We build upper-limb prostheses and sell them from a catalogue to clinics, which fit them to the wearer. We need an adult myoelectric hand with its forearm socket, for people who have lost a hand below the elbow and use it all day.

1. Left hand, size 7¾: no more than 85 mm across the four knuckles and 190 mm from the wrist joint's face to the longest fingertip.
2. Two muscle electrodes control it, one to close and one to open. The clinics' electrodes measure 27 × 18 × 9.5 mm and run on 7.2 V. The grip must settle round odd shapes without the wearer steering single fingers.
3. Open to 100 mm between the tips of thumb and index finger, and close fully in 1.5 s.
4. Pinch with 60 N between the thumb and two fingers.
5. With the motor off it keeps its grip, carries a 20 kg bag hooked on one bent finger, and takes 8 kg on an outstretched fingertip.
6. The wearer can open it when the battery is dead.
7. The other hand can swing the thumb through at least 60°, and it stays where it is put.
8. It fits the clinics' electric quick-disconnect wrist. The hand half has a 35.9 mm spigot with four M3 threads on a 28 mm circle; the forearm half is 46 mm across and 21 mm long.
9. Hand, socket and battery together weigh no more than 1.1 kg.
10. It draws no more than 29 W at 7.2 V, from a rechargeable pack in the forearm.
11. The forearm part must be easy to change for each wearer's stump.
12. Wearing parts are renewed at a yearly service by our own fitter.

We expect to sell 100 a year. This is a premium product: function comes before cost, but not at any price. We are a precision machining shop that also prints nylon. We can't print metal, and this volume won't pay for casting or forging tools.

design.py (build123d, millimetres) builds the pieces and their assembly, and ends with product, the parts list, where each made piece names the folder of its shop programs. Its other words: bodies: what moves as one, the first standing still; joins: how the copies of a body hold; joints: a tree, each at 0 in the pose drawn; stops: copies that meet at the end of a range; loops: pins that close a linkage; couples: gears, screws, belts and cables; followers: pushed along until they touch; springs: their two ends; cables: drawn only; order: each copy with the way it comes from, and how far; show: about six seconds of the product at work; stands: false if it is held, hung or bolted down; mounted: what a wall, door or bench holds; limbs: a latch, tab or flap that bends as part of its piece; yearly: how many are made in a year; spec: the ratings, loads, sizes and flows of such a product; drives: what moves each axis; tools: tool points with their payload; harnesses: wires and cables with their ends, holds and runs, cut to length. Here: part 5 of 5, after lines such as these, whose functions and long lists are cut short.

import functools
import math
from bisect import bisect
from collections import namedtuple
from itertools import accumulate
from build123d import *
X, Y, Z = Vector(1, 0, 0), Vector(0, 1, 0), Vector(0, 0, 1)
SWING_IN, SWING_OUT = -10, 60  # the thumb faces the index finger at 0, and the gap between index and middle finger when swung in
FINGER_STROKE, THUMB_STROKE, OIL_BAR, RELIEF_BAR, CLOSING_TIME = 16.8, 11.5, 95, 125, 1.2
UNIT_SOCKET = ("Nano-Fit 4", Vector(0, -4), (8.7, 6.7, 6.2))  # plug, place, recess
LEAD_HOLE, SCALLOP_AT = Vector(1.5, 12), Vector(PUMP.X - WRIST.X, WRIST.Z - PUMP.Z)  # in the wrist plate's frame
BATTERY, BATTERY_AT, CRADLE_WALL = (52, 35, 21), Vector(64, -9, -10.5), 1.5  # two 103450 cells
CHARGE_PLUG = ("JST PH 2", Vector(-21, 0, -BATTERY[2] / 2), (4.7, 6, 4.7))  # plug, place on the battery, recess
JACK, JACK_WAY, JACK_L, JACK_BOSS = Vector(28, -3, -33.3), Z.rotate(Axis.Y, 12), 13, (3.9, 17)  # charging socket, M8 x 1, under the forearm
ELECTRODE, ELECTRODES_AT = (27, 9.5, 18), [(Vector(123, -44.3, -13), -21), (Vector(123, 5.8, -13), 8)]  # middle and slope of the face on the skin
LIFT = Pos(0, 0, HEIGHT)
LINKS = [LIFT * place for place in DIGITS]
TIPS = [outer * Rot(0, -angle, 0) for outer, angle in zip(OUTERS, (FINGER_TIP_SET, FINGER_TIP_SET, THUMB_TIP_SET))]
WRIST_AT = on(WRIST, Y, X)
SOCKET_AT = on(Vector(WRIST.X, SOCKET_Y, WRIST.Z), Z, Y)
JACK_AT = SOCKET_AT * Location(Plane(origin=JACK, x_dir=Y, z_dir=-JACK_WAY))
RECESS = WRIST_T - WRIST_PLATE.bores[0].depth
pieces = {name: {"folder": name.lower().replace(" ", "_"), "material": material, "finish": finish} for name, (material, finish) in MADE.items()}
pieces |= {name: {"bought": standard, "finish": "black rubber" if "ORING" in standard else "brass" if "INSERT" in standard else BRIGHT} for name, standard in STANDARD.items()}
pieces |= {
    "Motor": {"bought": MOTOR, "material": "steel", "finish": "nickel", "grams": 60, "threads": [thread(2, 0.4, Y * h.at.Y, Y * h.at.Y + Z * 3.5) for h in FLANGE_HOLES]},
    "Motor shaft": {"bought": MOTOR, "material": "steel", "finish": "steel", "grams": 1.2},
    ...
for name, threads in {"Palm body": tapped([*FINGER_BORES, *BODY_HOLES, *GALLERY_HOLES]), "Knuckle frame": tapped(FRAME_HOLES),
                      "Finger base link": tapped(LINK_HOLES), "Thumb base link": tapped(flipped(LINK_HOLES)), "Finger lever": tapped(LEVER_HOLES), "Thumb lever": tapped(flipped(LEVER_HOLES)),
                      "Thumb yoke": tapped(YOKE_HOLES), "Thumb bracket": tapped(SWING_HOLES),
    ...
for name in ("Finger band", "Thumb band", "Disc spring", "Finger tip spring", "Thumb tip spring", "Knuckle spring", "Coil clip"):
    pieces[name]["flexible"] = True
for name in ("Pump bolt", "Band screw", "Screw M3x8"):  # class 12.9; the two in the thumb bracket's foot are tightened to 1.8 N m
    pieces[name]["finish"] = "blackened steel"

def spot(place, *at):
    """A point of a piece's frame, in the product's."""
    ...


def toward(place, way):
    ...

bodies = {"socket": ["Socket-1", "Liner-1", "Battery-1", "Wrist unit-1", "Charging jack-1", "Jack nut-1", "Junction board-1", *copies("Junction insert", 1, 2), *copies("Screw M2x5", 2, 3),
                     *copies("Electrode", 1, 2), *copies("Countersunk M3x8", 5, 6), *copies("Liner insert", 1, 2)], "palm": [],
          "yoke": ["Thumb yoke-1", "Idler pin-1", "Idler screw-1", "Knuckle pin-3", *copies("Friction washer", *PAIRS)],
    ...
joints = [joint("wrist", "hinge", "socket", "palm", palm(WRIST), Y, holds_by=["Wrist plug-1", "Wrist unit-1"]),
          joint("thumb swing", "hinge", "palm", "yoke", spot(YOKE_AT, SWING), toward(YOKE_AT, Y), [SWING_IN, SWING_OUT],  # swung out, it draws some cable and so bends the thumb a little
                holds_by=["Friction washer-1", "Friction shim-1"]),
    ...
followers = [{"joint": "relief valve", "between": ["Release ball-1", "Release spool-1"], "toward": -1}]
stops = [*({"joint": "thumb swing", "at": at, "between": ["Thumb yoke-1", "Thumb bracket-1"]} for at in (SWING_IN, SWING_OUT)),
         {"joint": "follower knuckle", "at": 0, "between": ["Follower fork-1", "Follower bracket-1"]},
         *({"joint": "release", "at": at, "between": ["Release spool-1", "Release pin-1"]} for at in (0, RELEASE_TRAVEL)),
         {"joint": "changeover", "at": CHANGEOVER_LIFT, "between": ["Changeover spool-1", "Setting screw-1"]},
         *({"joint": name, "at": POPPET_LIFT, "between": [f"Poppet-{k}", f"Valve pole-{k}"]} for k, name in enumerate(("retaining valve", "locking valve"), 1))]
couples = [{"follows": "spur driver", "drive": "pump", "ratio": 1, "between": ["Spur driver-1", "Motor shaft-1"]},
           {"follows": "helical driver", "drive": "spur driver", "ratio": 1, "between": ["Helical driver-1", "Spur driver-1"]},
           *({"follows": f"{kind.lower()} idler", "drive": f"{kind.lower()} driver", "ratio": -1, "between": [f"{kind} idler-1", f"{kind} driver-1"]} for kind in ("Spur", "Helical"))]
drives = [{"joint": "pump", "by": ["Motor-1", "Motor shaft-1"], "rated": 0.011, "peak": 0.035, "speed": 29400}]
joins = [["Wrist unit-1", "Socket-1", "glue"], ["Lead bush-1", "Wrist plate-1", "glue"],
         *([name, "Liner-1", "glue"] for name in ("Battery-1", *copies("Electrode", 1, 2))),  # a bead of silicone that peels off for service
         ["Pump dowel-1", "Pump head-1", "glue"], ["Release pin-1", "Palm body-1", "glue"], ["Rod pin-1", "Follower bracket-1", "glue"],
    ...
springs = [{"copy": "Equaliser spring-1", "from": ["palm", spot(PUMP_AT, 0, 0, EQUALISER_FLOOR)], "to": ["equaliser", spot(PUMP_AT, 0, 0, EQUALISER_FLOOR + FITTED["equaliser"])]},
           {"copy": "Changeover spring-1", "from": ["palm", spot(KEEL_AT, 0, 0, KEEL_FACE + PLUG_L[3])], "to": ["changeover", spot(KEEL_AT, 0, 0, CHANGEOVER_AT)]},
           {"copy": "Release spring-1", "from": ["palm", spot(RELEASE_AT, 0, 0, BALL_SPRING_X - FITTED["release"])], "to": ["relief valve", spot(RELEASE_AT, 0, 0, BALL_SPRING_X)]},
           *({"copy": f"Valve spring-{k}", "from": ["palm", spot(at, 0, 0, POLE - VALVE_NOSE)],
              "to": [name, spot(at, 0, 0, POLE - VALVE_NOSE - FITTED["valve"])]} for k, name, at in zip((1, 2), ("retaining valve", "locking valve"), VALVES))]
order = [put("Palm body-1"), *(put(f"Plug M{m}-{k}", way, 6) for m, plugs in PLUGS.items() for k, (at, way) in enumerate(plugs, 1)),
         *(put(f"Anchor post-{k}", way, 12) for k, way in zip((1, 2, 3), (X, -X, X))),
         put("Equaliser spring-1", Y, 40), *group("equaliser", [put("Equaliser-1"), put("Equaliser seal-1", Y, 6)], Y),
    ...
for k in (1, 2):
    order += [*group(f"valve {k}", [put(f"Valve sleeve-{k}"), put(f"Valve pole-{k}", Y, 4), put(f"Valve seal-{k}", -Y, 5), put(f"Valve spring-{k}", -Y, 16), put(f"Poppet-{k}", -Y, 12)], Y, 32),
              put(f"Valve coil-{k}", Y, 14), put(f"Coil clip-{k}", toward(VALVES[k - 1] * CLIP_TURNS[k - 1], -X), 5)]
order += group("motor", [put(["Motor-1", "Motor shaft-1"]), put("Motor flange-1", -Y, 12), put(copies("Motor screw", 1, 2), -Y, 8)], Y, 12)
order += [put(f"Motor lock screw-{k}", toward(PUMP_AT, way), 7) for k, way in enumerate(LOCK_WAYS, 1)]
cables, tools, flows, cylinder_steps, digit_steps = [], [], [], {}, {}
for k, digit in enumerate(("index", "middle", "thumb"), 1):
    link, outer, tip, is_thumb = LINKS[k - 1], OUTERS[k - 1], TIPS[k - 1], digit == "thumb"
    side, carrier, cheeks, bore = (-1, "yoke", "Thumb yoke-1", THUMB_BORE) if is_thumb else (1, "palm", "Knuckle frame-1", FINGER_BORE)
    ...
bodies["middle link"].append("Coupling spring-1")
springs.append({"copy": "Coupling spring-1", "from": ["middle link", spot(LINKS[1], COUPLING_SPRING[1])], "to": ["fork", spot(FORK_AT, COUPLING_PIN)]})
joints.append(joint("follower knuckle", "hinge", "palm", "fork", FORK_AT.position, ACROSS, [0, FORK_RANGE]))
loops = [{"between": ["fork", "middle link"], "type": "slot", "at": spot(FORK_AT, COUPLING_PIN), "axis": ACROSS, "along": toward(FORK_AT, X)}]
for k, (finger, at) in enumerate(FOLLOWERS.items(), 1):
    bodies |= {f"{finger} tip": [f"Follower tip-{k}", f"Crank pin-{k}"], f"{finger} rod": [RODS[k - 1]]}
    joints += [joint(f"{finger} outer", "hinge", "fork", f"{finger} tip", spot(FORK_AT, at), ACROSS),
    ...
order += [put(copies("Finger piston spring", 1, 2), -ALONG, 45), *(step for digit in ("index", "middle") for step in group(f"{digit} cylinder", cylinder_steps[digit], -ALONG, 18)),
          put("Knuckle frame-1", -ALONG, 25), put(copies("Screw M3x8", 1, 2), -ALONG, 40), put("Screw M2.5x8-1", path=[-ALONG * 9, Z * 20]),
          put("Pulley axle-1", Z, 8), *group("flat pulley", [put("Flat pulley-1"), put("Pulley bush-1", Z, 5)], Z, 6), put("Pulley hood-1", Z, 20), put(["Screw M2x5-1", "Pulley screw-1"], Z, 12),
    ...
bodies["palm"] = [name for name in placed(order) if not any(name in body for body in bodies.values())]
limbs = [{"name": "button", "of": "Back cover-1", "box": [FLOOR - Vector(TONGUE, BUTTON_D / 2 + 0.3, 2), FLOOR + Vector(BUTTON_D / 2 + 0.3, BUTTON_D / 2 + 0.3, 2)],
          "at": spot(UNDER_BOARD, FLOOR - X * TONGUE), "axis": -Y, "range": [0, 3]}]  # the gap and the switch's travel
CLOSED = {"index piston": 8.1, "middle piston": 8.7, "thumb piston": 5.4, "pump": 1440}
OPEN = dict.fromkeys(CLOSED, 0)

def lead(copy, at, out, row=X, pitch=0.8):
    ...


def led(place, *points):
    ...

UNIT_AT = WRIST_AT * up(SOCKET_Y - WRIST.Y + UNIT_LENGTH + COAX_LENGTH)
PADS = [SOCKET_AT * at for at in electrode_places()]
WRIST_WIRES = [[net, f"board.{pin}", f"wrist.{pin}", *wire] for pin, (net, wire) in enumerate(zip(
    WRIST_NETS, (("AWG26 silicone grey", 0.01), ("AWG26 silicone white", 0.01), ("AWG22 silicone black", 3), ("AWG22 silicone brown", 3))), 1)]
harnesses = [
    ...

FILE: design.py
    {"name": "Wrist", "after": "Board-1",
     "ends": {"board": {"board": "Board-1", "ref": "J1", "fitted_in_place": True}, "wrist": lead("Wrist plug-1", spot(WRIST_AT, LEAD_HOLE + Z * RECESS), -Y, Z, 1.4)},
     "runs": [{"via": ["board", 44, *led(LIFT, (11, 74, -20), (5, 80.5, -18), (-6, 81, -16)), "wrist"], "cover": "braid"}],
     "wires": WRIST_WIRES},
    {"name": "Liner", "after": "Electrode-2",
     "ends": {**{name: {"board": "Junction board-1", "ref": ref, "keyed": "each on its electrode's side"} for name, ref in (("open", "J3"), ("close", "J4"))},
              "supply": {"board": "Junction board-1", "ref": "J2"},
              "battery": lead("Battery-1", spot(SOCKET_AT, BATTERY_AT + Vector(-10, -BATTERY[1] / 2, 0)), toward(SOCKET_AT, Vector(0, -2, -1)), Y, 1.8),
              **{f"electrode {k}": lead(f"Electrode-{k}", spot(at, 2.5 - ELECTRODE[0] / 2, side * ELECTRODE[1] / 2, 0), toward(at, Vector(-2, side)), Z)
                 for k, at, side in zip((1, 2), PADS, (-1, 1))}},
     "runs": [["supply", 40, *led(SOCKET_AT, (50, -22, -29), (52, -31, -21)), "battery"],
              ["open", 55, *led(SOCKET_AT, (86, -40, -28), (97, -50, -18)), "electrode 1"],
              ["close", 44, *led(SOCKET_AT, (84, 15, -23), (97, 18, -15)), "electrode 2"]],
     "wires": [["+BATT", "battery.1", "supply.1", "AWG22 silicone red", 3], ["GND", "battery.2", "supply.2", "AWG22 silicone black", 3]],
     "cables": [{"kind": "3x0.05 screened cable", "d": 1.8, "from": name, "to": f"electrode {k}",
                 "cores": [["FUSED", "1", "1", "red", 0.01], [name.upper(), "2", "2", "white", 0.01], ["GND", "3", "3", "black", 0.01]]} for k, name in enumerate(("open", "close"), 1)]},
    {"name": "Socket", "after": "@liner",
     "ends": {"board": {"board": "Junction board-1", "ref": "J1"}, "wrist": {"on": "Wrist unit-1", "by": UNIT_SOCKET[0], "at": spot(UNIT_AT, UNIT_SOCKET[1]), "out": Y, "row": X}},
     "runs": [{"via": ["wrist", 250, *led(SOCKET_AT, (50, 4, 6), (72, 4, 6), (87, -10, 6), (74, -25, 6), (56, -20, 8), (48, -6, 13), (62, 4, 14), (80, -2, 14), (84, -20, 12), (76, -34, 0),
                                         (58, -33, -4), (36, -25, -6), (32, -6, -8), (34, 12, -10), (44, 14, -18), (50, 2, -28)), "board"], "cover": "twisted"}],
     "wires": WRIST_WIRES},
    {"name": "Charging", "after": "Jack nut-1",
     "ends": {"jack": {"on": "Charging jack-1", "by": "solder", "at": spot(JACK_AT, 0, 0, -JACK_L), "out": toward(JACK_AT, -Z), "row": toward(JACK_AT, Y), "pitch": 3},
              "battery": {"on": "Battery-1", "by": CHARGE_PLUG[0], "at": spot(SOCKET_AT, BATTERY_AT + CHARGE_PLUG[1]), "out": -Z, "row": X}},
     "runs": [["jack", 230, *led(SOCKET_AT, (28, 4, -12), (32, 15, -4), (55, 16, -6), (85, 15, -6), (92, 15, -12), (72, 14, -18), (68, 6, -34), (84, -6, -40), (88, -24, -39), (72, -29, -33),
                                 (56, -14, -36), (42, -6, -31)), "battery"]],
     "wires": [["CHARGE", "jack.1", "battery.1", "AWG24 silicone red", 1], ["GND", "jack.2", "battery.2", "AWG24 silicone black", 1]]}]

product = {
    "name": "Hydraulic myoelectric prosthetic hand with forearm socket", "yearly": 100,
    "pieces": pieces, "bodies": bodies, "joins": joins, "joints": joints, "stops": stops, "loops": loops, "couples": couples, "followers": followers, "springs": springs,
    "limbs": limbs, "drives": drives, "tools": tools, "cables": cables, "harnesses": harnesses, "order": order,
    "show": [{"move": {"thumb swing": SWING_IN}, "seconds": 0.4}, {"move": CLOSED, "seconds": 1.2}, {"move": OPEN, "seconds": 1.2},  # tripod grip
             {"move": {"wrist": -80, "thumb swing": 50}, "seconds": 1.2},
             {"move": {"index piston": 14, "middle piston": 15, "thumb piston": 8, "pump": 1440}, "seconds": 1.3},  # fist
             {"move": OPEN, "seconds": 1.3}, {"move": {"wrist": 0, "thumb swing": 0}, "seconds": 1}],
    "stands": False, "mounted": ["Socket-1"],
    "spec": {"grams": 575 + 380,
             "volts": 7.2, "watts": 29, "flows": flows,
             "loads": [{"on": "Finger pad-1", "newtons": 80, "way": -Z, "at": tools[0]["at"]},  # 8 kg on a fingertip
                       {"on": "Finger base link-2", "newtons": 200, "way": -Y, "at": spot(LINKS[1], 20, 0, 0)},  # 20 kg hooked on one finger: on its pin,
                       {"joint": "middle knuckle", "newton_metres": 4},  # and about its knuckle
                       {"on": "Thumb pad-1", "newtons": 60, "way": toward(TIPS[2], -Z), "at": tools[2]["at"]},  # tripod grip
                       {"in": "Palm body-1", "bar": RELIEF_BAR}]}}
